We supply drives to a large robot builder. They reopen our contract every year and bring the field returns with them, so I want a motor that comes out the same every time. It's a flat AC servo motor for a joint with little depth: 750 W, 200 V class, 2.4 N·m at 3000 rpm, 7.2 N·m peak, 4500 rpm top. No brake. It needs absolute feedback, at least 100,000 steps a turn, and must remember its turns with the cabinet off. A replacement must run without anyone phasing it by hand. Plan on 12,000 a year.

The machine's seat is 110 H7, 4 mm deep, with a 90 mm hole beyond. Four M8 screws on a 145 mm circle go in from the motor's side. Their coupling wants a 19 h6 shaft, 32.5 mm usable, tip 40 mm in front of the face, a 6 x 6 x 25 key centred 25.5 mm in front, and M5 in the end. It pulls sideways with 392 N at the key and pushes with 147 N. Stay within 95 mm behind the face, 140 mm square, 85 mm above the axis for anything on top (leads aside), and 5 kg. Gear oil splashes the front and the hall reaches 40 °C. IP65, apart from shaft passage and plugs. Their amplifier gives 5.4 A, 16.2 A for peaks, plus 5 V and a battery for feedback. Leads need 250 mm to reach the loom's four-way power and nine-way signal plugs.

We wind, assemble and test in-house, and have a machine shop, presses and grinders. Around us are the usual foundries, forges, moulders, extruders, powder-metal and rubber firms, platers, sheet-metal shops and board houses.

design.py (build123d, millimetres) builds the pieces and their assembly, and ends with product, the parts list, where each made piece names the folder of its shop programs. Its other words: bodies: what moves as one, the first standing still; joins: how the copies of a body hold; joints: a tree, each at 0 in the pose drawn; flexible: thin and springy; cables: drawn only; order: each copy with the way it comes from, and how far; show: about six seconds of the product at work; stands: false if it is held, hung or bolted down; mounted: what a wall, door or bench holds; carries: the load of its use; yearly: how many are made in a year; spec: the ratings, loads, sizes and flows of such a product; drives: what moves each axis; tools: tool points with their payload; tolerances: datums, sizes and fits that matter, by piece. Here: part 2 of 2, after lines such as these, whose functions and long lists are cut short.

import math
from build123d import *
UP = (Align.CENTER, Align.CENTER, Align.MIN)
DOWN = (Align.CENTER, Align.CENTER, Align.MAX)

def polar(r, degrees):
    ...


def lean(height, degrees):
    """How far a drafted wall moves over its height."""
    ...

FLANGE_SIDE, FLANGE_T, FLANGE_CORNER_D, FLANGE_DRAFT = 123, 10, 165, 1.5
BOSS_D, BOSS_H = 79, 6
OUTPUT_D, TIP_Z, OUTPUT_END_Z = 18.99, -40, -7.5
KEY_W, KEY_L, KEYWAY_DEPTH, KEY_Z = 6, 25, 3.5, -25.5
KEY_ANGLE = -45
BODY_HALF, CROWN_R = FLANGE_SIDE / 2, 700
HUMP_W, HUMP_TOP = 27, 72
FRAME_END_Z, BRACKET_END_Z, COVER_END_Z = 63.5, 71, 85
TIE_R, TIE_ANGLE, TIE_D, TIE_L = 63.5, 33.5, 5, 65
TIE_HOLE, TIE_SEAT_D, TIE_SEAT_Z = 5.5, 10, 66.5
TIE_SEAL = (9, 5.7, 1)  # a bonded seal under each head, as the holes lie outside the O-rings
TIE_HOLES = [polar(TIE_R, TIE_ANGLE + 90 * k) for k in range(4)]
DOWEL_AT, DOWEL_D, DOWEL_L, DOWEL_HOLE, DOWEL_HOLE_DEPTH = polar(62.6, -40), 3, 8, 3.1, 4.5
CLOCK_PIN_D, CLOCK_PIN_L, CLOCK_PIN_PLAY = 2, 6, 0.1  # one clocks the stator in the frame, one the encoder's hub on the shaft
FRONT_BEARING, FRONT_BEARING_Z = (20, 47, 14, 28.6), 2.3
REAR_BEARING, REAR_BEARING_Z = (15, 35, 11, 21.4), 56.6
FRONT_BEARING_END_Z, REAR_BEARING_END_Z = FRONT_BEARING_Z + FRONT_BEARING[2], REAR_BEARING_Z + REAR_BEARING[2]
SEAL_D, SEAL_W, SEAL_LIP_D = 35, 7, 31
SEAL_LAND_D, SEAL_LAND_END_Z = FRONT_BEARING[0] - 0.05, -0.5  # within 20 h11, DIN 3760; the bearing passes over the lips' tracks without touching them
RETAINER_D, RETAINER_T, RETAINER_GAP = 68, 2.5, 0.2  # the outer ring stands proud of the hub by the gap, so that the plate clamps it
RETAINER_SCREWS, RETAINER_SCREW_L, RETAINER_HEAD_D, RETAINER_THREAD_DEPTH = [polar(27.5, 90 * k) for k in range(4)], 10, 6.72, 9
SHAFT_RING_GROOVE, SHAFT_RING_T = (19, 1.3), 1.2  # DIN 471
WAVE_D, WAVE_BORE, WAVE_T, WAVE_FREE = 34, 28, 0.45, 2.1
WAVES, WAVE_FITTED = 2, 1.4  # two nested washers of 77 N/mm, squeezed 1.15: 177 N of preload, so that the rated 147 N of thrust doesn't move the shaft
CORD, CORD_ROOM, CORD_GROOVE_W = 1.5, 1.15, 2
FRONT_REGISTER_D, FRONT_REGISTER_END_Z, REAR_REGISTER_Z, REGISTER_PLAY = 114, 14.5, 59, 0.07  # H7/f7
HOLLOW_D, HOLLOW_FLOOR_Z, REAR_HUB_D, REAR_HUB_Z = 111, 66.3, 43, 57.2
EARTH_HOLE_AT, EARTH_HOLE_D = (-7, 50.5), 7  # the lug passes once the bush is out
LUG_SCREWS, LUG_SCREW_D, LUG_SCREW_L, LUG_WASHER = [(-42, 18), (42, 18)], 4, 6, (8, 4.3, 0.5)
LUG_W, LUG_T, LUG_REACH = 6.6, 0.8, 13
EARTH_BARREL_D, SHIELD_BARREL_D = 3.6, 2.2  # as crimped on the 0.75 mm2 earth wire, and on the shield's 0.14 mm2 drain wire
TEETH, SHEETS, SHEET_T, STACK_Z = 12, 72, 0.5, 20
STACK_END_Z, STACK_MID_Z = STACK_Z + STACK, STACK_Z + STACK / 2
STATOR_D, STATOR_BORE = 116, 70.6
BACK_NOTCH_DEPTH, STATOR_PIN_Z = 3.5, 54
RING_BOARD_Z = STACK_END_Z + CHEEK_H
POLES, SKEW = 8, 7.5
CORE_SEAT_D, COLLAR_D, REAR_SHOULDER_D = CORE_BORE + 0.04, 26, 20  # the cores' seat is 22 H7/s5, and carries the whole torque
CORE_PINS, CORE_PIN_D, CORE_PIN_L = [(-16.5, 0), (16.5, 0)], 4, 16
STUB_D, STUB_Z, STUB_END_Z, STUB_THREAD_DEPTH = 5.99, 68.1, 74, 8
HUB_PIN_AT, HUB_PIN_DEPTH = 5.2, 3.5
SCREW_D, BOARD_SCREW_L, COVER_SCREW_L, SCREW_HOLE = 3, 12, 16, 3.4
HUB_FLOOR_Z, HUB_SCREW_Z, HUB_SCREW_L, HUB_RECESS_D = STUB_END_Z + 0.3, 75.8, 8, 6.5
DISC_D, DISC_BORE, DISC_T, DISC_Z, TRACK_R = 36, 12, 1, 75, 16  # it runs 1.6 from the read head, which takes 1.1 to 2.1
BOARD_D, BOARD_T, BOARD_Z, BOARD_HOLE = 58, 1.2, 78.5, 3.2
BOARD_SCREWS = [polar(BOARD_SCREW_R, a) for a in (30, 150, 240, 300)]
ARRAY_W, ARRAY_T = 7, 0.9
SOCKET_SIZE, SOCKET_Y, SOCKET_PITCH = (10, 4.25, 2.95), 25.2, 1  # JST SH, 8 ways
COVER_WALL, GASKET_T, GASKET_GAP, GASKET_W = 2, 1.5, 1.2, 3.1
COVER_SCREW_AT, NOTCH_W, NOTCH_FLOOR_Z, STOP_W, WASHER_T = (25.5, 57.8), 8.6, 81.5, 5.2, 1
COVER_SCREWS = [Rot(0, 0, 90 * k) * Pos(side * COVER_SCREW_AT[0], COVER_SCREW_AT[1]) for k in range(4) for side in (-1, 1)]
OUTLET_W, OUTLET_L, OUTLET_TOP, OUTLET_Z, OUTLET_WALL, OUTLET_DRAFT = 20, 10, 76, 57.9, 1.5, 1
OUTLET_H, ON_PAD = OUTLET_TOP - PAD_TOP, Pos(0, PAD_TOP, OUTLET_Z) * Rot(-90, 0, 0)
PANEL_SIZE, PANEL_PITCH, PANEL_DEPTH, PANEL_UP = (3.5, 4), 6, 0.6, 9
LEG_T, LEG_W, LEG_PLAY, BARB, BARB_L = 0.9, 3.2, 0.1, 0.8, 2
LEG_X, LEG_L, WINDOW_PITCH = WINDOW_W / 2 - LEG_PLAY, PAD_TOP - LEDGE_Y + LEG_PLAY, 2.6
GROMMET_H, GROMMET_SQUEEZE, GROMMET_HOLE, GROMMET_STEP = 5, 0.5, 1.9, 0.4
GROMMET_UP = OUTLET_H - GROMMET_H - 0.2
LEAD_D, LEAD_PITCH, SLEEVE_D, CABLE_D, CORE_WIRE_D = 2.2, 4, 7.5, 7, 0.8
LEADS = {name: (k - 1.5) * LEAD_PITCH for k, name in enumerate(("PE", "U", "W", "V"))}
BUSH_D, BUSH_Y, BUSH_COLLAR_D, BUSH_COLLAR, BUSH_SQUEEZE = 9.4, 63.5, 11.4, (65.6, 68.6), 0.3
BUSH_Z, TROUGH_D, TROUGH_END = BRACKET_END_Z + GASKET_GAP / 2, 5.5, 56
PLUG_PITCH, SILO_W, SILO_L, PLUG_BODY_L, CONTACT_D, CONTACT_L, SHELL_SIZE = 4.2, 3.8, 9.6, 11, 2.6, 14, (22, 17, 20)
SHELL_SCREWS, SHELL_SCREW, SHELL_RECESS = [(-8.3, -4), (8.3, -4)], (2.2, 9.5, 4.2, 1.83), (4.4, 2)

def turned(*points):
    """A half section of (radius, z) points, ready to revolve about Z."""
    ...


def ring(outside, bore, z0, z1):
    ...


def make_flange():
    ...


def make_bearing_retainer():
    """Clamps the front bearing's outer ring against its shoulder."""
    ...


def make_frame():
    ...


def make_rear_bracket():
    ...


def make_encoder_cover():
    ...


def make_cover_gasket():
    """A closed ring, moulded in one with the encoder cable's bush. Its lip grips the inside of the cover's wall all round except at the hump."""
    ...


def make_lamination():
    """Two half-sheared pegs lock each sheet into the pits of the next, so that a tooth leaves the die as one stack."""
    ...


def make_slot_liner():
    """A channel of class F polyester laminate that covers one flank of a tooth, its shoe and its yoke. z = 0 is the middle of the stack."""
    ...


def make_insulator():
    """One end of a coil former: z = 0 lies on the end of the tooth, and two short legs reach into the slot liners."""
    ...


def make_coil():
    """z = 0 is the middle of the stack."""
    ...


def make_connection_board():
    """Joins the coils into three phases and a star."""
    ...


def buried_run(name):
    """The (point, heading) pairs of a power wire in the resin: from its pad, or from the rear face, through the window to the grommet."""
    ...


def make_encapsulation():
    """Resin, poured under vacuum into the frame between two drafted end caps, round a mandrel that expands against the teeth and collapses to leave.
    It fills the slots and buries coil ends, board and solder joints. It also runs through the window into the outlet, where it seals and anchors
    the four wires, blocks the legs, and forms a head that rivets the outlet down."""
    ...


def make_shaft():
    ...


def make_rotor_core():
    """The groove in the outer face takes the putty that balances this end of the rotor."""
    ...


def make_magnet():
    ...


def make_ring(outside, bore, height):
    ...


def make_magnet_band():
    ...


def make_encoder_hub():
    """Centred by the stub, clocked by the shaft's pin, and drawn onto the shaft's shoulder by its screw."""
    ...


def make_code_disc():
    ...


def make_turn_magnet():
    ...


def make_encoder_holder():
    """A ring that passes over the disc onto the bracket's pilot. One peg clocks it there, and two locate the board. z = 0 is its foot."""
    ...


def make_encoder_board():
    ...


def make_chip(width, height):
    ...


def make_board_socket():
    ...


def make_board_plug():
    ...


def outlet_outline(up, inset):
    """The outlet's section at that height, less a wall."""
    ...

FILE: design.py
def outlet_chamber():
    """The room under the grommet, and the neck through the floor, which the resin fills."""
    with BuildPart() as chamber:
        extrude(outlet_outline(GROMMET_UP, OUTLET_WALL + GROMMET_STEP), amount=OUTLET_WALL - GROMMET_UP, taper=OUTLET_DRAFT / 2)
        Box(2 * (LEG_X - LEG_T), LEG_W, OUTLET_WALL, align=UP)
    return chamber.part


def grommet_seat():
    with BuildPart() as seat:
        extrude(outlet_outline(OUTLET_H, OUTLET_WALL - 0.2), amount=GROMMET_UP - OUTLET_H, taper=OUTLET_DRAFT / 2)
    return seat.part


def make_power_outlet():
    """A cup that the grommet closes. z = 0 is its foot, which stands on the frame's pad, and +y faces the flange."""
    inner, tip = LEG_X - LEG_T, -LEG_L - BARB_L
    with BuildPart() as outlet:
        extrude(outlet_outline(0, 0), amount=OUTLET_H, taper=OUTLET_DRAFT)
        fillet(outlet.edges().group_by(Axis.Z)[-1], 0.4)
        add([outlet_chamber(), grommet_seat()], mode=Mode.SUBTRACT)
        with Locations((0, OUTLET_L / 2 - PANEL_DEPTH, PANEL_UP)):
            with GridLocations(PANEL_PITCH, 0, 3, 1):
                Box(PANEL_SIZE[0], OUTLET_WALL, PANEL_SIZE[1], align=(Align.CENTER, Align.MIN, Align.CENTER), mode=Mode.SUBTRACT)
        with BuildSketch(Plane.XZ):  # two legs snap under the frame's ledges
            Polygon((inner, 0), (inner + lean(-tip, 0.5), tip), (LEG_X - 0.3, tip), (LEG_X + BARB, -LEG_L - 0.3), (LEG_X + BARB, -LEG_L), (LEG_X, -LEG_L), (LEG_X, 0), align=None)
            mirror(about=Plane.YZ)
        extrude(amount=LEG_W / 2, both=True)
    return outlet.part


def make_lead_grommet():
    """Closes the top of the outlet round the four wires, holds back the resin, and cushions the wires where they leave it."""
    with BuildPart() as grommet:
        top = outlet_outline(OUTLET_H, OUTLET_WALL - 0.2 - GROMMET_SQUEEZE / 2)
        extrude(Pos(0, 0, GROMMET_H - OUTLET_H) * top, amount=-GROMMET_H, taper=OUTLET_DRAFT)
        with Locations(*[(x, 0) for x in LEADS.values()]):
            Hole(GROMMET_HOLE / 2)
    return grommet.part


def make_earth_bush():
    """Lines the earth wire's hole in the bracket. z = 0 is under its collar."""
    bore, shank, length = LEAD_D / 2 + 0.3, EARTH_HOLE_D / 2 + 0.04, BRACKET_END_Z - HOLLOW_FLOOR_Z
    with BuildPart() as bush:
        revolve(turned((bore, -length), (shank - 0.4, -length), (shank, 0.8 - length), (shank, 0), (shank + 0.8, 0), (shank + 0.8, 0.8), (bore, 0.8)), Axis.Z)
    return bush.part


def make_inner_ring(bearing):
    return make_ring(bearing[3], bearing[0], bearing[2])


def make_outer_ring(bearing):
    with BuildPart() as outer:  # with its balls and seals
        revolve(ring(bearing[1], bearing[3] + 0.6, 0, bearing[2]), Axis.Z)
        chamfer(outer.edges().filter_by(GeomType.CIRCLE).group_by(SortBy.RADIUS)[-1], 0.3)
    return outer.part


def make_oil_seal():
    """z = 0 is its outer face."""
    shaft, case = SEAL_LAND_D / 2, SEAL_D / 2 + 0.1
    with BuildPart() as seal:
        revolve(turned((case - 0.4, 0), (case, 0.4), (case, SEAL_W - 0.6), (case - 0.5, SEAL_W), (case - 1.6, SEAL_W), (case - 1.6, 2.8), (shaft + 2.2, 2.8),
                       (shaft + 2.6, 5.8), (shaft + 0.8, 6), (shaft, 4.8), (shaft + 1, 2.2), (shaft, 0.9), (shaft + 0.3, 0.4), (shaft + 2.6, 0.4),
                       (shaft + 3, 1.5), (shaft + 4.3, 1.5), (shaft + 4.7, 0)), Axis.Z)
    return seal.part


def make_retaining_ring(groove, thickness, width):
    """For a shaft, DIN 471."""
    edge, eye = groove / 2, groove / 2 + width * 0.85
    with BuildPart() as clip:
        with BuildSketch():
            Circle(edge + width)
            Circle(edge, mode=Mode.SUBTRACT)
            with Locations((eye, -2.8), (eye, 2.8)):
                Circle(1.8)
                Circle(0.9, mode=Mode.SUBTRACT)
            Rectangle(groove, 2.2, align=(Align.MIN, Align.CENTER), mode=Mode.SUBTRACT)
        extrude(amount=thickness)
    return clip.part


def make_wave_washer():
    swing = (WAVE_FITTED + 0.3 - WAVES * WAVE_T) / 2
    rims = [Edge.make_spline([(*polar(d / 2, a), swing * math.cos(math.radians(3 * a)) - WAVE_T / 2) for a in range(0, 360, 15)], periodic=True) for d in (WAVE_BORE, WAVE_D)]
    with BuildPart() as washer:
        add(Solid.extrude(Face.make_surface_from_curves(*rims), (0, 0, WAVE_T)))
    return washer.part


def make_o_ring(bore):
    with BuildPart() as o_ring:
        Torus((bore + CORD) / 2, CORD / 2)
    return o_ring.part


def make_key():
    with BuildPart() as key:
        with BuildSketch(Plane.YZ):
            SlotOverall(KEY_L - 0.1, KEY_W, rotation=90)
        extrude(amount=KEY_W)
        chamfer(key.edges().filter_by(lambda e: e.bounding_box().size.X < 0.01), 0.3)
    return key.part


def make_dowel(d, length):
    with BuildPart() as dowel:
        Cylinder(d / 2, length, align=UP)
        chamfer(dowel.edges().filter_by(GeomType.CIRCLE), d / 10)
    return dowel.part


def make_screw(d, length, head_d, head_h, crown, socket=None):
    """A hexagon socket of that size, or else a cross recess."""
    with BuildPart() as screw:
        Cylinder(head_d / 2, head_h, align=UP)
        fillet(screw.edges().group_by(Axis.Z)[-1], crown)
        Cylinder(d / 2, length, align=DOWN)
        chamfer(screw.edges().group_by(Axis.Z)[0], 0.12 * d)
        with BuildSketch(Plane.XY.offset(head_h)):
            if socket:
                RegularPolygon(socket / 2, 6, major_radius=False)
            else:
                Rectangle(d, d / 5)
                Rectangle(d / 5, d)
        extrude(amount=-0.55 * head_h, mode=Mode.SUBTRACT)
    return screw.part


def make_countersunk_screw(d, length, head_d, socket):
    head_h = (head_d - d) / 2
    with BuildPart() as screw:
        revolve(turned((0, 0), (head_d / 2, 0), (d / 2, -head_h), (d / 2, 0.1 * d - length), (0.4 * d, -length), (0, -length)), Axis.Z)
        with BuildSketch():
            RegularPolygon(socket / 2, 6, major_radius=False)
        extrude(amount=-0.7 * head_h, mode=Mode.SUBTRACT)
    return screw.part


def make_ring_lug(barrel_d, wire_d):
    with BuildPart() as lug:  # its barrel points along +x
        with BuildSketch():
            Circle(LUG_W / 2)
            Rectangle(LUG_REACH / 2 + 1, 0.7 * barrel_d, align=(Align.MIN, Align.CENTER))
            Circle(LUG_SCREW_D / 2 + 0.15, mode=Mode.SUBTRACT)
        extrude(amount=LUG_T)
        with BuildSketch(Plane.YZ.offset(LUG_REACH)):
            with Locations((0, barrel_d / 2 + 0.05)):
                Circle(barrel_d / 2)
                Circle(wire_d / 2, mode=Mode.SUBTRACT)
        extrude(amount=-LUG_REACH / 2)
    return lug.part


def ways(rows):
    return GridLocations(PLUG_PITCH, PLUG_PITCH, rows, rows).local_locations


def make_plug(rows, keyed=()):
    """A latched plug of rows x rows ways. The wires enter at z = 0, the silos point along +z, and the latch is on +y.
    The power plug has square mouths, and two bevels on each of the silos that key it."""
    side, front = rows * PLUG_PITCH + 1.2, PLUG_BODY_L + SILO_L
    with BuildPart() as plug:
        Box(side, side, PLUG_BODY_L, align=UP)
        with BuildSketch(Plane.XY.offset(PLUG_BODY_L)):
            with Locations(*ways(rows)):
                RectangleRounded(SILO_W, SILO_W, 0.3)
            with Locations(*[ways(rows)[k] * Pos(side * SILO_W / 2, -SILO_W / 2) for k in keyed for side in (-1, 1)]):
                Rectangle(1.1, 1.1, rotation=45, mode=Mode.SUBTRACT)
        extrude(amount=SILO_L)
        with BuildSketch(Plane.YZ):
            top = side / 2
            Polygon((top, 6), (top + 1.8, 6), (top + 2.6, 1), (top + 3.8, 1), (top + 3, 7), (top + 3, front - 4), (top + 1.8, front - 3), (top + 0.6, front - 5),
                    (top + 1.8, front - 5), (top + 1.8, 8.5), (top, 8.5), align=None)
        extrude(amount=1.8, both=True)
        with Locations(*ways(rows)):
            Hole(CONTACT_D / 2)
        if keyed:
            with Locations(*[place * Pos(0, 0, front) for place in ways(rows)]):
                Box(CONTACT_D + 0.1, CONTACT_D + 0.1, 2, align=DOWN, mode=Mode.SUBTRACT)
    return plug.part


def make_contact():
    return make_ring(CONTACT_D, LEAD_D, CONTACT_L)


def make_signal_contact():
    """Its crimp barrel, at z = 0, closes on an AWG 28 core."""
    barrel, wall = 4, 0.2
    with BuildPart() as contact:
        revolve(turned((CORE_WIRE_D / 2, 0), (CORE_WIRE_D / 2 + wall, 0), (CORE_WIRE_D / 2 + wall, barrel - 1), (CONTACT_D / 2, barrel), (CONTACT_D / 2, CONTACT_L),
                       (CONTACT_D / 2 - wall, CONTACT_L), (CONTACT_D / 2 - wall, barrel + wall), (CORE_WIRE_D / 2, barrel - 1 + wall)), Axis.Z)
    return contact.part


def make_plug_shell():
    """The clamp that holds the encoder cable's jacket to its plug; z = 0 meets the plug's back."""
    w, h, length = SHELL_SIZE
    side = 3 * PLUG_PITCH + 1.2
    with BuildPart() as shell:
        Box(w, h, length, align=DOWN)
        chamfer(shell.edges().filter_by(Axis.Y).group_by(Axis.Z)[0], 4)
        with GridLocations(w / 2 + side / 2, 0, 2, 1):
            Box((w - side) / 2, h / 2, PLUG_BODY_L - 3, align=UP)
        Box(side - 1, side - 1, length - 5, align=DOWN, mode=Mode.SUBTRACT)
        Hole(CABLE_D / 2)
        with GridLocations(w, 0, 2, 1):  # the seam between its halves
            Box(0.6, 0.3, 2 * length, mode=Mode.SUBTRACT)
        with Locations(*[Pos(x, h / 2, z) * Rot(-90, 0, 0) for x, z in SHELL_SCREWS]):
            CounterBoreHole(0.39 * SHELL_SCREW[0], SHELL_RECESS[0] / 2, SHELL_RECESS[1], h - 3)
    return shell.part


MOTOR = Location(Plane((0, 0, FLANGE_SIDE / 2), x_dir=(0, 1, 0), z_dir=(1, 0, 0)))
ROTOR = MOTOR * Rot(0, 0, KEY_ANGLE)
OUTLET = MOTOR * ON_PAD
POWER_PLUG = Location(Plane((128, 122, PLUG_PITCH + 0.6), x_dir=(0, 1, 0), z_dir=(1, 0, 0)))
ENCODER_PLUG = Location(Plane((118, 100, SHELL_SIZE[1] / 2), x_dir=(0, 1, 0), z_dir=(1, 0, 0)))
LUGS = [MOTOR * Pos(x, y, BRACKET_END_Z) * Rot(0, 0, 90 + math.copysign(25, x)) for x, y in LUG_SCREWS]
CORES = [ROTOR * Pos(0, 0, STACK_MID_Z) * Rot(flip, 0, 0) for flip in (180, 0)]
TOOTH_PLACES = [MOTOR * Rot(0, 0, 360 / TEETH * k) for k in range(TEETH)]


def at(z, x=0, y=0):
    return MOTOR * Pos(x, y, z)


def way(place, point, direction):
    """A point of a cable and its heading, given in the frame of that place."""
    origin = (place * Pos(*point)).position
    return ["housing", list(origin), list(((place * Pos(*point) * Pos(*direction)).position - origin).normalized())]


def cable(d, finish, *through):
    return {"d": d, "finish": finish, "through": list(through)}


WORLD = Location()
SLEEVE_RUN = [((62, 30, 154.5), (0.15, 1, 0.15)), ((68, 81, 153), (0.03, 1, -0.28)), ((66, 119, 124), (-0.1, 0.45, -0.9)),
              ((60, 124, 60), (0, -0.03, -1)), ((102, 122, PLUG_PITCH + 0.6), (1, 0, 0))]
JACKET_RUN = [((65, 14, 156), (-0.4, 0.75, 0.5)), ((55, 38, 163), (-0.3, 1, -0.1)), ((46, 88, 137), (-0.06, 0.7, -0.7)),
              ((45, 108, 80), (0, 0.03, -1)), ((50, 104, 42), (0.3, -0.1, -1))]
JACKET_END = 6 - SHELL_SIZE[2]
SERVICE_LOOP = [((9, 53, 77), (1, 0)), ((18, 46, 79), (0, -1)), ((9, 38.5, 80.5), (-1, 0))]
CORE_COLOURS = [f"{colour} plastic" for colour in ("blue", "white", "orange", "green", "yellow", "grey", "red", "black")]  # pins 1 to 8


def power_wire(name, finish, slot):
    """From the stator or the earth lug, up through outlet and sleeve, to its contact."""
    x, corner = LEADS[name], ways(2)[slot].position
    inside = [way(MOTOR, tuple(point), tuple(heading)) for point, heading in buried_run(name)]
    if name == "PE":
        inside = [way(LUGS[0], (LUG_REACH - 1, 0, EARTH_BARREL_D / 2), (1, 0, 0)), way(MOTOR, (-17, 47, 78.5), (0.9, 0.4, 0.1)),
                  way(MOTOR, (*EARTH_HOLE_AT, BRACKET_END_Z), (0, 0, -1)), *inside]
    sleeve = []
    for point, heading in SLEEVE_RUN:
        turn = Vector(heading).normalized()
        across = Vector(0, 1, 0) if point is SLEEVE_RUN[-1][0] else turn.cross(Vector(-1, 0, 0)).normalized()
        sleeve.append(way(WORLD, tuple(Vector(point) + (across * corner.X + turn.cross(across) * corner.Y) * (LEAD_D + 0.1) / PLUG_PITCH), heading))
    return cable(LEAD_D, finish, *inside, way(MOTOR, (x, OUTLET_TOP + 1, OUTLET_Z), (0, 1, 0)),
                 *sleeve, way(POWER_PLUG, (corner.X, corner.Y, 0), (0, 0, 1)), way(POWER_PLUG, (corner.X, corner.Y, 4), (0, 0, 1)))


def encoder_core(k, finish):
    """From the end of the jacket to the plug on the board, in a loop that lets the cover be held aside while the plug goes in."""
    x, height = (3.5 - k) * SOCKET_PITCH, BOARD_Z + BOARD_T + SOCKET_SIZE[2] / 2
    return cable(CORE_WIRE_D, finish, way(MOTOR, (x * 0.6, BUSH_Y, BUSH_Z + (0.5 if k % 2 else 1.4)), (0, -1, 0)),
                 *[way(MOTOR, (px - dy * x, py + dx * x, pz), (dx, dy, 0)) for (px, py, pz), (dx, dy) in SERVICE_LOOP],
                 way(MOTOR, (x, SOCKET_Y + SOCKET_SIZE[1] / 2 + 2, height), (0, -1, 0)))


def plug_core(k, finish):
    """From the other end of the jacket, inside the clamp shell, to its contact."""
    x, y, _ = ways(3)[k].position
    return cable(CORE_WIRE_D, finish, way(ENCODER_PLUG, (x / 3, y / 3, JACKET_END), (0, 0, 1)), *[way(ENCODER_PLUG, (x, y, z), (0, 0, 1)) for z in (0, 4)])


if __name__ == "__main__":
    lamination, liner, insulator, coil, resin = make_lamination(), make_slot_liner(), make_insulator(), make_coil(), make_encapsulation()
    core, magnet, contact = make_rotor_core(), make_magnet(), make_contact()
    dowel, washer = make_dowel(DOWEL_D, DOWEL_L), make_ring(5.6, 3.1, WASHER_T)
    core_pin, clock_pin, wave_washer = make_dowel(CORE_PIN_D, CORE_PIN_L), make_dowel(CLOCK_PIN_D, CLOCK_PIN_L), make_wave_washer()
    retainer_screw, shell_screw = make_countersunk_screw(SCREW_D, RETAINER_SCREW_L, RETAINER_HEAD_D, 2), make_screw(*SHELL_SCREW, 0.8)
    signal_contact = make_signal_contact()
    tie_bolt = make_screw(TIE_D, TIE_L, 8.5, 5, 0.5, socket=4)
    board_screw, cover_screw = make_screw(SCREW_D, BOARD_SCREW_L, 5.6, 2.4, 1.3), make_screw(SCREW_D, COVER_SCREW_L, 5.6, 2.4, 1.3)
    lug_screw, lug_washer, tie_seal = make_screw(LUG_SCREW_D, LUG_SCREW_L, 8, 3.1, 1.7), make_ring(*LUG_WASHER), make_ring(*TIE_SEAL)
    assembly = Compound(children=[
        MOTOR * make_flange(),  # Flange-1
        MOTOR * make_frame(),  # Frame-1
        MOTOR * make_rear_bracket(),  # Rear bracket-1
        MOTOR * make_encoder_cover(),  # Encoder cover-1
        at(BUSH_Z - GASKET_T / 2) * make_cover_gasket(),  # Cover gasket-1
        *[tooth * Pos(0, 0, STACK_Z + k * SHEET_T) * lamination for tooth in TOOTH_PLACES for k in range(SHEETS)],  # Lamination
        *[tooth * Pos(0, 0, STACK_MID_Z) * Rot(0, flip, 0) * liner for tooth in TOOTH_PLACES for flip in (0, 180)],  # Slot liner
        *[tooth * end * insulator for tooth in TOOTH_PLACES for end in (Pos(0, 0, STACK_Z) * Rot(0, 180, 0), Pos(0, 0, STACK_END_Z))],  # Insulator
        *[tooth * Pos(0, 0, STACK_MID_Z) * coil for tooth in TOOTH_PLACES],  # Coil
        at(RING_BOARD_Z) * make_connection_board(),  # Connection board-1
        at(STATOR_PIN_Z, 0, 0.2 - BODY_HALF) * Rot(-90, 0, 0) * clock_pin,  # Stator pin-1
        MOTOR * resin,  # Encapsulation-1
        OUTLET * make_power_outlet(),  # Power outlet-1
        OUTLET * Pos(0, 0, GROMMET_UP) * make_lead_grommet(),  # Lead grommet-1
        ROTOR * make_shaft(),  # Shaft-1
        ROTOR * Pos(OUTPUT_D / 2 - KEYWAY_DEPTH, 0, KEY_Z) * make_key(),  # Key-1
        *[place * core for place in CORES],  # Rotor core
        *[ROTOR * Pos(x, y, STACK_MID_Z - CORE_PIN_L / 2) * core_pin for x, y in CORE_PINS],  # Core pin
        *[place * Rot(0, 0, SKEW / 2 + 360 / POLES * k) * Pos(0, 0, 0.05) * magnet for place in CORES for k in range(POLES)],  # Magnet
        at(STACK_Z) * make_magnet_band(),  # Magnet band-1
        at(FRONT_BEARING_Z) * make_inner_ring(FRONT_BEARING),  # Front bearing inner ring-1
        at(FRONT_BEARING_Z) * make_outer_ring(FRONT_BEARING),  # Front bearing outer ring-1
        at(REAR_BEARING_Z) * make_inner_ring(REAR_BEARING),  # Rear bearing inner ring-1
        at(REAR_BEARING_Z) * make_outer_ring(REAR_BEARING),  # Rear bearing outer ring-1
        at(FRONT_BEARING_END_Z) * make_bearing_retainer(),  # Bearing retainer-1
        *[at(FRONT_BEARING_END_Z + RETAINER_T, x, y) * retainer_screw for x, y in RETAINER_SCREWS],  # Retainer screw
        at(FRONT_BEARING_Z - SHAFT_RING_T) * make_retaining_ring(SHAFT_RING_GROOVE[0], SHAFT_RING_T, 2.6),  # Shaft circlip-1
        *[at(REAR_BEARING_END_Z + WAVE_FITTED / 2 + (k - (WAVES - 1) / 2) * WAVE_T) * wave_washer for k in range(WAVES)],  # Wave washer
        at(-BOSS_H) * make_oil_seal(),  # Oil seal-1
        at(FLANGE_T + CORD_GROOVE_W / 2) * make_o_ring(FRONT_REGISTER_D - 0.4),  # Front O-ring-1
        at(FRAME_END_Z - CORD_GROOVE_W / 2) * make_o_ring(STATOR_D - 0.3),  # Rear O-ring-1
        *[at(z - DOWEL_L / 2, *DOWEL_AT) * dowel for z in (FLANGE_T, FRAME_END_Z)],  # Dowel
        *[at(TIE_SEAT_Z, x, y) * tie_seal for x, y in TIE_HOLES],  # Tie bolt seal
        *[at(TIE_SEAT_Z + TIE_SEAL[2], x, y) * tie_bolt for x, y in TIE_HOLES],  # Tie bolt
        at(BRACKET_END_Z, *EARTH_HOLE_AT) * make_earth_bush(),  # Earth wire bush-1
        LUGS[0] * make_ring_lug(EARTH_BARREL_D, LEAD_D),  # Earth lug-1
        LUGS[1] * make_ring_lug(SHIELD_BARREL_D, CORE_WIRE_D),  # Shield lug-1
        *[place * Pos(0, 0, LUG_T) * lug_washer for place in LUGS],  # Earth washer
        *[place * Pos(0, 0, LUG_T + LUG_WASHER[2]) * lug_screw for place in LUGS],  # Earth screw
        at(BRACKET_END_Z) * make_encoder_holder(),  # Encoder holder-1
        ROTOR * Pos(HUB_PIN_AT, 0, STUB_Z - HUB_PIN_DEPTH) * clock_pin,  # Hub pin-1
        ROTOR * make_encoder_hub(),  # Encoder hub-1
        at(DISC_Z) * make_code_disc(),  # Code disc-1
        at(DISC_Z + DISC_T) * make_turn_magnet(),  # Turn magnet-1
        at(HUB_SCREW_Z) * make_screw(SCREW_D, HUB_SCREW_L, 5.7, 1.65, 1.4, socket=2),  # Hub screw-1
        at(BOARD_Z) * make_encoder_board(),  # Encoder board-1
        at(BOARD_Z, 0, -TRACK_R) * make_chip(ARRAY_W, ARRAY_T),  # Photodiode array-1
        at(BOARD_Z + BOARD_T, 0, SOCKET_Y) * make_board_socket(),  # Board socket-1
        at(BOARD_Z + BOARD_T, 0, SOCKET_Y) * make_board_plug(),  # Board plug-1
        *[at(BOARD_Z + BOARD_T, x, y) * board_screw for x, y in BOARD_SCREWS],  # Board screw
        *[at(NOTCH_FLOOR_Z) * place * washer for place in COVER_SCREWS],  # Cover washer
        *[at(NOTCH_FLOOR_Z + WASHER_T) * place * cover_screw for place in COVER_SCREWS],  # Cover screw
        POWER_PLUG * make_plug(2, keyed=(1, 2)),  # Power plug-1
        ENCODER_PLUG * make_plug(3),  # Encoder plug-1
        ENCODER_PLUG * make_plug_shell(),  # Plug shell-1
        *[ENCODER_PLUG * Pos(x, SHELL_SIZE[1] / 2 - SHELL_RECESS[1], z) * Rot(-90, 0, 0) * shell_screw for x, z in SHELL_SCREWS],  # Shell screw
        *[POWER_PLUG * place * Pos(0, 0, 4) * contact for place in ways(2)],  # Plug contact
        *[ENCODER_PLUG * place * Pos(0, 0, 4) * signal_contact for place in ways(3)],  # Signal contact
    ])


def copies(name, count, first=1):
    return [f"{name}-{k}" for k in range(first, first + count)]


def sheet(tooth, k):
    return f"Lamination-{tooth % TEETH * SHEETS + k + 1}"


def put(names, heading=None, travel=20, **more):
    step = {"put": [names] if isinstance(names, str) else names, **more}
    return {**step, "from": list(heading), "travel": travel} if heading else step


REAR, FRONT, ABOVE, BELOW = (1, 0, 0), (-1, 0, 0), (0, 0, 1), (0, 0, -1)
MAGNET_WAYS = [way(place * Rot(0, 0, SKEW / 2 + 360 / POLES * k), (0, 0, 0), (1, 0, 0))[2] for place in CORES for k in range(POLES)]
WELDED_SHEETS = (9, 27, 44, 62)  # four laser spots on each outer seam

product = {
    "name": "Flat 750 W AC servo motor",
    "yearly": 12000,
    "pieces": {
        "Flange": {"folder": "flange", "material": "aluminium A356", "finish": "aluminium"},
        "Frame": {"folder": "frame", "material": "aluminium A380", "finish": "#56555a paint"},
        "Rear bracket": {"folder": "rear_bracket", "material": "aluminium A380", "finish": "#4b515a paint"},
        "Encoder cover": {"folder": "encoder_cover", "material": "PBT-GF30 V0", "finish": "#2c2d2f plastic"},
        "Cover gasket": {"folder": "cover_gasket", "material": "rubber NBR", "finish": "black rubber"},
        "Lamination": {"folder": "lamination", "material": "electrical steel M400-50A", "finish": "steel"},
        "Slot liner": {"folder": "slot_liner", "material": "PET", "finish": "#f0ece0 plastic"},
        "Insulator": {"folder": "insulator", "material": "PBT-GF30 V0", "finish": "#e8e2cf plastic"},
        "Coil": {"folder": "coil", "material": "copper", "finish": "copper", "flexible": True},
        "Connection board": {"folder": "connection_board", "material": "FR4", "finish": "green plastic"},
        "Power outlet": {"folder": "power_outlet", "material": "PA6 V0", "finish": "#222326 plastic"},
        "Lead grommet": {"folder": "lead_grommet", "material": "rubber NBR", "finish": "black rubber"},
        "Shaft": {"folder": "shaft", "material": "steel C45", "finish": "steel"},
        "Rotor core": {"folder": "rotor_core", "material": "sintered steel", "finish": "steel"},
        "Bearing retainer": {"folder": "bearing_retainer", "material": "structural steel S355", "finish": "zinc steel"},
        "Encoder hub": {"folder": "encoder_hub", "material": "aluminium 6061-T6", "finish": "aluminium"},
        "Encoder holder": {"folder": "encoder_holder", "material": "PBT-GF30", "finish": "#e8e2cf plastic"},
        "Encoder board": {"folder": "encoder_board", "material": "FR4", "finish": "green plastic"},
        "Encapsulation": {"bought": "heat-conducting epoxy potting resin, class F, poured", "material": "epoxy resin", "finish": "#3a3532 plastic", "grams": 134},
        "Magnet": {"bought": "NdFeB loaf magnet N38SH 24 x 18 x 3.5, nickel plated", "material": "NdFeB", "finish": "nickel", "grams": 9.1},
        "Magnet band": {"bought": "glass-fibre banding tape 0.2", "material": "glass fibre", "finish": "#c9b877 plastic", "grams": 3, "flexible": True},
        "Key": {"bought": "parallel key DIN 6885 A 6 x 6 x 25", "material": "steel C45", "finish": "steel", "grams": 6.6},
        "Core pin": {"bought": f"ISO2338 {CORE_PIN_D}x{CORE_PIN_L}"},
        "Stator pin": {"bought": f"ISO2338 {CLOCK_PIN_D}x{CLOCK_PIN_L}"},
        "Hub pin": {"bought": f"ISO2338 {CLOCK_PIN_D}x{CLOCK_PIN_L}"},
        "Dowel": {"bought": f"ISO2338 {DOWEL_D}x{DOWEL_L}"},
        "Front bearing inner ring": {"bought": "BEARING 6204"},
        "Front bearing outer ring": {"bought": "BEARING 6204"},
        "Rear bearing inner ring": {"bought": "BEARING 6202"},
        "Rear bearing outer ring": {"bought": "BEARING 6202"},
        "Retainer screw": {"bought": f"ISO10642 M{SCREW_D}x{RETAINER_SCREW_L}"},
        "Shaft circlip": {"bought": "circlip DIN 471 20 x 1.2", "material": "spring steel", "finish": "blackened steel", "grams": 1.4, "flexible": True},
        "Wave washer": {"bought": f"bearing preload wave washer {WAVE_D} x {WAVE_BORE} x {WAVE_T}, free height {WAVE_FREE}", "material": "spring steel", "finish": "blackened steel", "grams": 1, "flexible": True},
        "Oil seal": {"bought": "oil seal 20 x 35 x 7 NBR", "material": "rubber NBR", "finish": "black rubber", "grams": 8},
        "Front O-ring": {"bought": "ORING 113x1.5"},
        "Rear O-ring": {"bought": "ORING 115x1.5"},
        "Earth wire bush": {"bought": "slit push-in cable bush for a 7 mm hole, nylon", "material": "PA6", "finish": "black plastic", "grams": 0.1},
        "Tie bolt": {"bought": f"ISO4762 M{TIE_D}x{TIE_L}"},
        "Tie bolt seal": {"bought": "bonded seal M5, 5.7 x 9 x 1, steel with an NBR lip", "material": "steel", "finish": "zinc steel", "grams": 0.25},
        "Earth washer": {"bought": "toothed lock washer DIN 6798 A M4, captive on its screw", "material": "spring steel", "finish": "zinc steel", "grams": 0.15},
        "Earth lug": {"bought": "narrow crimp ring terminal M4, 0.5 to 1.5 mm2", "material": "copper", "finish": "tin", "grams": 0.7},
        "Shield lug": {"bought": "narrow crimp ring terminal M4, 0.1 to 0.5 mm2", "material": "copper", "finish": "tin", "grams": 0.4},
        "Earth screw": {"bought": f"ISO7045 M{LUG_SCREW_D}x{LUG_SCREW_L}"},
        "Hub screw": {"bought": f"ISO7380 M{SCREW_D}x{HUB_SCREW_L}"},
        "Board screw": {"bought": f"ISO7045 M{SCREW_D}x{BOARD_SCREW_L}"},
        "Cover screw": {"bought": f"ISO7045 M{SCREW_D}x{COVER_SCREW_L}"},
        "Cover washer": {"bought": "spring lock washer DIN 7980 M3, captive on its screw", "material": "spring steel", "finish": "zinc steel", "grams": 0.1},
        "Code disc": {"bought": "reflective chrome-on-glass absolute code disc 36 x 12 x 1, 17 bit", "material": "glass", "finish": "chrome", "grams": 2.3},
        "Turn magnet": {"bought": "two-pole ferrite ring magnet 16 x 12 x 1.5", "material": "ferrite", "finish": "dark grey plastic", "grams": 0.6},
        "Photodiode array": {"bought": "reflective encoder read head with photodiode array, amplifiers and LED, 3.3 V 10 mA, gap 1.1 to 2.1, 0.4 off the track at most",
                             "material": "epoxy", "finish": "black plastic", "grams": 0.2},
        "Board socket": {"bought": "connector JST SH 8 ways, side-entry header", "material": "PA6", "finish": "#efe9d8 plastic", "grams": 0.1},
        "Board plug": {"bought": "connector JST SH 8 ways, plug", "material": "PA6", "finish": "white plastic", "grams": 0.1},
        "Power plug": {"bought": "plug housing 2 x 2, pitch 4.2, 600 V 9 A", "material": "PA6", "finish": "#f1eee2 plastic", "grams": 1.6},
        "Encoder plug": {"bought": "plug housing 3 x 3, pitch 4.2", "material": "PA6", "finish": "black plastic", "grams": 2.8},
        "Plug shell": {"bought": "cable clamp shell for a 3 x 3 plug", "material": "PA6", "finish": "black plastic", "grams": 5},
        "Plug contact": {"bought": "crimp contact for a 4.2 pitch plug, 9 A", "material": "brass C260", "finish": "tin", "grams": 0.15},
        "Signal contact": {"bought": "crimp contact for a 4.2 pitch plug, AWG 30 to 26, gold plated", "material": "phosphor bronze", "finish": "gold", "grams": 0.15},
        "Shell screw": {"bought": f"TAPPING {SHELL_SCREW[0]}x{SHELL_SCREW[1]}"},
    },
    "bodies": {
        "housing": ["Flange-1"],
        "rotor": ["Shaft-1", "Key-1", *copies("Rotor core", 2), *copies("Core pin", 2), *copies("Magnet", 2 * POLES), "Magnet band-1", "Front bearing inner ring-1",
                  "Rear bearing inner ring-1", "Shaft circlip-1", "Hub pin-1", "Encoder hub-1", "Code disc-1", "Turn magnet-1", "Hub screw-1"],
    },

    "joins": [
        *[[sheet(t, k), sheet(t, k + 1), "glue"] for t in range(TEETH) for k in range(SHEETS - 1)],  # interlocked in the die, and bonded by their varnish
        *[[sheet(t, k), sheet(t + 1, k), "weld"] for t in range(TEETH) for k in WELDED_SHEETS],  # laser spots on the outside only, each over a few sheets
        *[[sheet(t, SHEETS // 2), "Frame-1", "glue"] for t in range(TEETH)],
        *[[f"Coil-{t + 1}", name, "glue"] for t in range(TEETH) for name in copies("Insulator", 2, 2 * t + 1)],  # the resin soaks the winding
        *[[liner, former, "glue"] for liner, former in zip(copies("Slot liner", 2 * TEETH), copies("Insulator", 2 * TEETH))],
        *[[name, "Connection board-1", "solder"] for name in copies("Coil", TEETH)],
        ["Encapsulation-1", "Frame-1", "glue"], ["Encapsulation-1", "Connection board-1", "glue"], ["Encapsulation-1", "Power outlet-1", "glue"],
        ["Power outlet-1", "Frame-1", "glue"], ["Power outlet-1", "Frame-1", "snap"],  # it snaps down into a bed of sealant, and is then potted
        ["Lead grommet-1", "Power outlet-1", "press"], ["Earth wire bush-1", "Rear bracket-1", "press"],
        *[[name, "Shaft-1", "press"] for name in (*copies("Rotor core", 2), "Key-1", "Hub pin-1", "Front bearing inner ring-1", "Rear bearing inner ring-1")],
        *[[pin, name, "press"] for pin in copies("Core pin", 2) for name in copies("Rotor core", 2)],
        ["Hub screw-1", "Shaft-1", "glue"], *[[name, "Flange-1", "glue"] for name in (*copies("Tie bolt", 4), *copies("Retainer screw", 4))],  # thread lock
        *[[name, "Rear bracket-1", "glue"] for name in copies("Board screw", 4)],  # thread lock
        *[[name, f"Rotor core-{k // POLES + 1}", "glue"] for k, name in enumerate(copies("Magnet", 2 * POLES))],
        *[["Magnet band-1", name, "glue"] for name in copies("Magnet", 2 * POLES)],
        ["Oil seal-1", "Flange-1", "press"], ["Dowel-1", "Flange-1", "press"], ["Dowel-2", "Rear bracket-1", "press"],
        ["Stator pin-1", "Frame-1", "press"],  # set in sealant, with the resin behind it
        ["Code disc-1", "Encoder hub-1", "glue"], ["Turn magnet-1", "Encoder hub-1", "glue"],
        ["Photodiode array-1", "Encoder board-1", "solder"], ["Board socket-1", "Encoder board-1", "solder"],
        ["Board plug-1", "Board socket-1", "press"],  # a friction catch that a hand undoes
        ["Plug shell-1", "Encoder plug-1", "clamp"],
        *[[name, "Power plug-1", "press"] for name in copies("Plug contact", 4)],  # each latches by its lances
        *[[name, "Encoder plug-1", "press"] for name in copies("Signal contact", 9)],
    ],
    "joints": [{"name": "shaft", "type": "hinge", "on": "housing", "moves": "rotor", "at": list(MOTOR.position), "axis": [1, 0, 0]}],
    "drives": [{"joint": "shaft", "by": ["Coil-1", "Magnet-1"], "rated": 2.4, "peak": 7.2, "speed": 27000, "brake": False}],
    # Rails, all from the amplifier, which has the breaker and the overcurrent and overload trips, and whose contactor the stop button opens:
    #   motor    3 x 200 V PWM, 5.4 A rated, 16.2 A peak: power plug 1 U red, 2 V white, 3 W black, to the connection board; 4 earth, to its own lug.
    #            The contacts bear 9 A for good, and the peak for the seconds that the amplifier allows it
    #   encoder  5 V, 80 mA, and a 3.6 V battery, 20 uA: encoder plug 7, 8 and 3, to the encoder board; pairs 1-2 and 4-5 are its serial lines,
    #            6 the control line, and 9 the shield, whose drain wire has a lug of its own. A TVS array guards each pair at the board's socket
    #   lamp     16 mA from the encoder board, in the read head
    "cables": [
        power_wire("U", "red plastic", 0), power_wire("V", "white plastic", 2), power_wire("W", "black plastic", 1), power_wire("PE", "#5fc877 plastic", 3),
        cable(SLEEVE_D, "black rubber", *[way(WORLD, *point) for point in SLEEVE_RUN]),
        cable(CABLE_D, "black rubber", way(MOTOR, (0, BUSH_Y, BUSH_Z), (0, 1, 0)), way(MOTOR, (0, HUMP_TOP + 1, BUSH_Z), (0, 1, 0)), *[way(WORLD, *point) for point in JACKET_RUN],
              way(ENCODER_PLUG, (0, 0, -SHELL_SIZE[2] - 6), (0, 0, 1)), way(ENCODER_PLUG, (0, 0, JACKET_END), (0, 0, 1))),
        *[encoder_core(k, finish) for k, finish in enumerate(CORE_COLOURS)], *[plug_core(k, finish) for k, finish in enumerate([*CORE_COLOURS, "green plastic"])],
        cable(CORE_WIRE_D, "green plastic", way(MOTOR, (1.2, BUSH_Y, BUSH_Z + 2.3), (0, -1, 0)), way(LUGS[1], (LUG_REACH - 1, 0, SHIELD_BARREL_D / 2), (-1, 0, 0))),
    ],
    "order": [
        *[{"group": f"tooth {t + 1}", "steps": [put(sheet(t, 0)), *[put(sheet(t, k), REAR, 2) for k in range(1, SHEETS)],
                                                *[put(name, way(TOOTH_PLACES[t], (0, 0, 0), (side, 0, 0))[2], 10) for name, side in zip(copies("Slot liner", 2, 2 * t + 1), (1, -1))],
                                                put(f"Insulator-{2 * t + 1}", FRONT), put(f"Insulator-{2 * t + 2}", REAR), put(f"Coil-{t + 1}", in_place="wound")]} for t in range(TEETH)],
        {"group": "wound core", "steps": [put("@tooth 1"), *[put(f"@tooth {t + 1}", REAR, 55) for t in range(1, TEETH)], put("Connection board-1", REAR)]},
        # The frame is hot; the notch of the tooth opposite the phase pads slides over its pin, which brings the pads under the window
        {"group": "stator", "steps": [put("Frame-1"), put("Stator pin-1", BELOW, 10), put("@wound core", REAR, 55), put("Power outlet-1", ABOVE), put("Lead grommet-1", ABOVE),
                                      put("Encapsulation-1", in_place="poured")]},
        {"group": "cores", "steps": [put("Rotor core-1"), put(copies("Core pin", 2), REAR), put("Rotor core-2", REAR)]},
        {"group": "rotor", "steps": [put("Shaft-1"), put("@cores", REAR, 55), put("Hub pin-1", REAR, 10),
                                     *[put(name, heading, 10) for name, heading in zip(copies("Magnet", 2 * POLES), MAGNET_WAYS)], put("Magnet band-1", in_place="wound"),
                                     # Magnetised, then balanced on its journals with a half key, in two planes, by putty in the cores' grooves: G2.5 at 4500 rpm, 3 g mm a plane
                                     put(["Rear bearing inner ring-1", "Rear bearing outer ring-1"], REAR)]},
        {"group": "bracket", "steps": [put("Rear bracket-1"), put("Dowel-2", FRONT), put("Earth wire bush-1", REAR), put("Rear O-ring-1", FRONT)]},
        {"group": "board", "steps": [put("Encoder board-1"), put("Board socket-1", REAR, 5), put("Photodiode array-1", FRONT, 5)]},
        {"group": "cover", "steps": [put("Encoder cover-1"), put("Cover gasket-1", FRONT)]},  # its lip keeps the gasket in the cover until the screws clamp it
        put("Flange-1"), put(["Front bearing inner ring-1", "Front bearing outer ring-1"], REAR), put("Bearing retainer-1", REAR), put(copies("Retainer screw", 4), REAR),
        put("Dowel-1", REAR), put("Front O-ring-1", REAR), put("@rotor", REAR, 65), put("Shaft circlip-1", FRONT, 45), put("@stator", REAR, 70),
        *[put(name, REAR) for name in copies("Wave washer", WAVES)], put("@bracket", REAR, 25), put(copies("Tie bolt seal", 4), REAR), put(copies("Tie bolt", 4), REAR, 70),
        put(["Earth lug-1", "Shield lug-1"], REAR), put(copies("Earth washer", 2), REAR), put(copies("Earth screw", 2), REAR), put("Encoder hub-1", REAR), put("Hub screw-1", REAR),
        # The disc is laid in wet glue, nudged under a camera until its tracks run true to 0.003 with the shaft turning in its own bearings (40 seconds of arc), and cured by light
        put("Code disc-1", REAR), put("Turn magnet-1", REAR), put("Encoder holder-1", REAR), put("@board", REAR), put(copies("Board screw", 4), REAR),
        put("Board plug-1", ABOVE, 8), put("@cover", REAR),
        put(copies("Cover washer", 8), REAR), put(copies("Cover screw", 8), REAR), put("Oil seal-1", FRONT, 40), put("Key-1", way(ROTOR, (0, 0, 0), (1, 0, 0))[2], 10),
        put(["Power plug-1", "Encoder plug-1"], ABOVE), put([*copies("Plug contact", 4), *copies("Signal contact", 9)], FRONT), put("Plug shell-1", FRONT), put(copies("Shell screw", 2), ABOVE),
        # Phasing, on the closed motor: the test stand turns the shaft, measures the angle from the disc's zero to the rising zero of phase U's voltage,
        # and writes it through the control line into the encoder's flash, with a table of the error that is left. Nothing is turned by hand
    ],
    "show": [{"move": {"shaft": 180}, "seconds": 1}, {"move": {"shaft": 90}, "seconds": 0.7}, {"move": {"shaft": 1170}, "seconds": 2.8, "steady": True}, {"move": {"shaft": 720}, "seconds": 1.5}],
    "tolerances": {"Shaft": {"features": [{"at": [CORE_SEAT_D / 2, 0, STACK_MID_Z], "size": "js5", "ra": 0.4}]}},  # about the size as drawn, which gives 22 s5
    "stands": False, "mounted": ["Flange-1"],
    "carries": [{"on": ["Shaft-1"], "newtons": 392}],
    "tools": [{"on": "Shaft-1", "at": [KEY_Z, 0, FLANGE_SIDE / 2], "payload_kg": 40}],
    "spec": {"grams": 5000, "volts": 200, "watts": 750, "ip": 65, "mates": [["Flange-1", "PCD 145"]],
             "loads": [{"joint": "shaft", "newton_metres": 7.2}, {"on": "Shaft-1", "newtons": 147, "way": [1, 0, 0]}]},
}
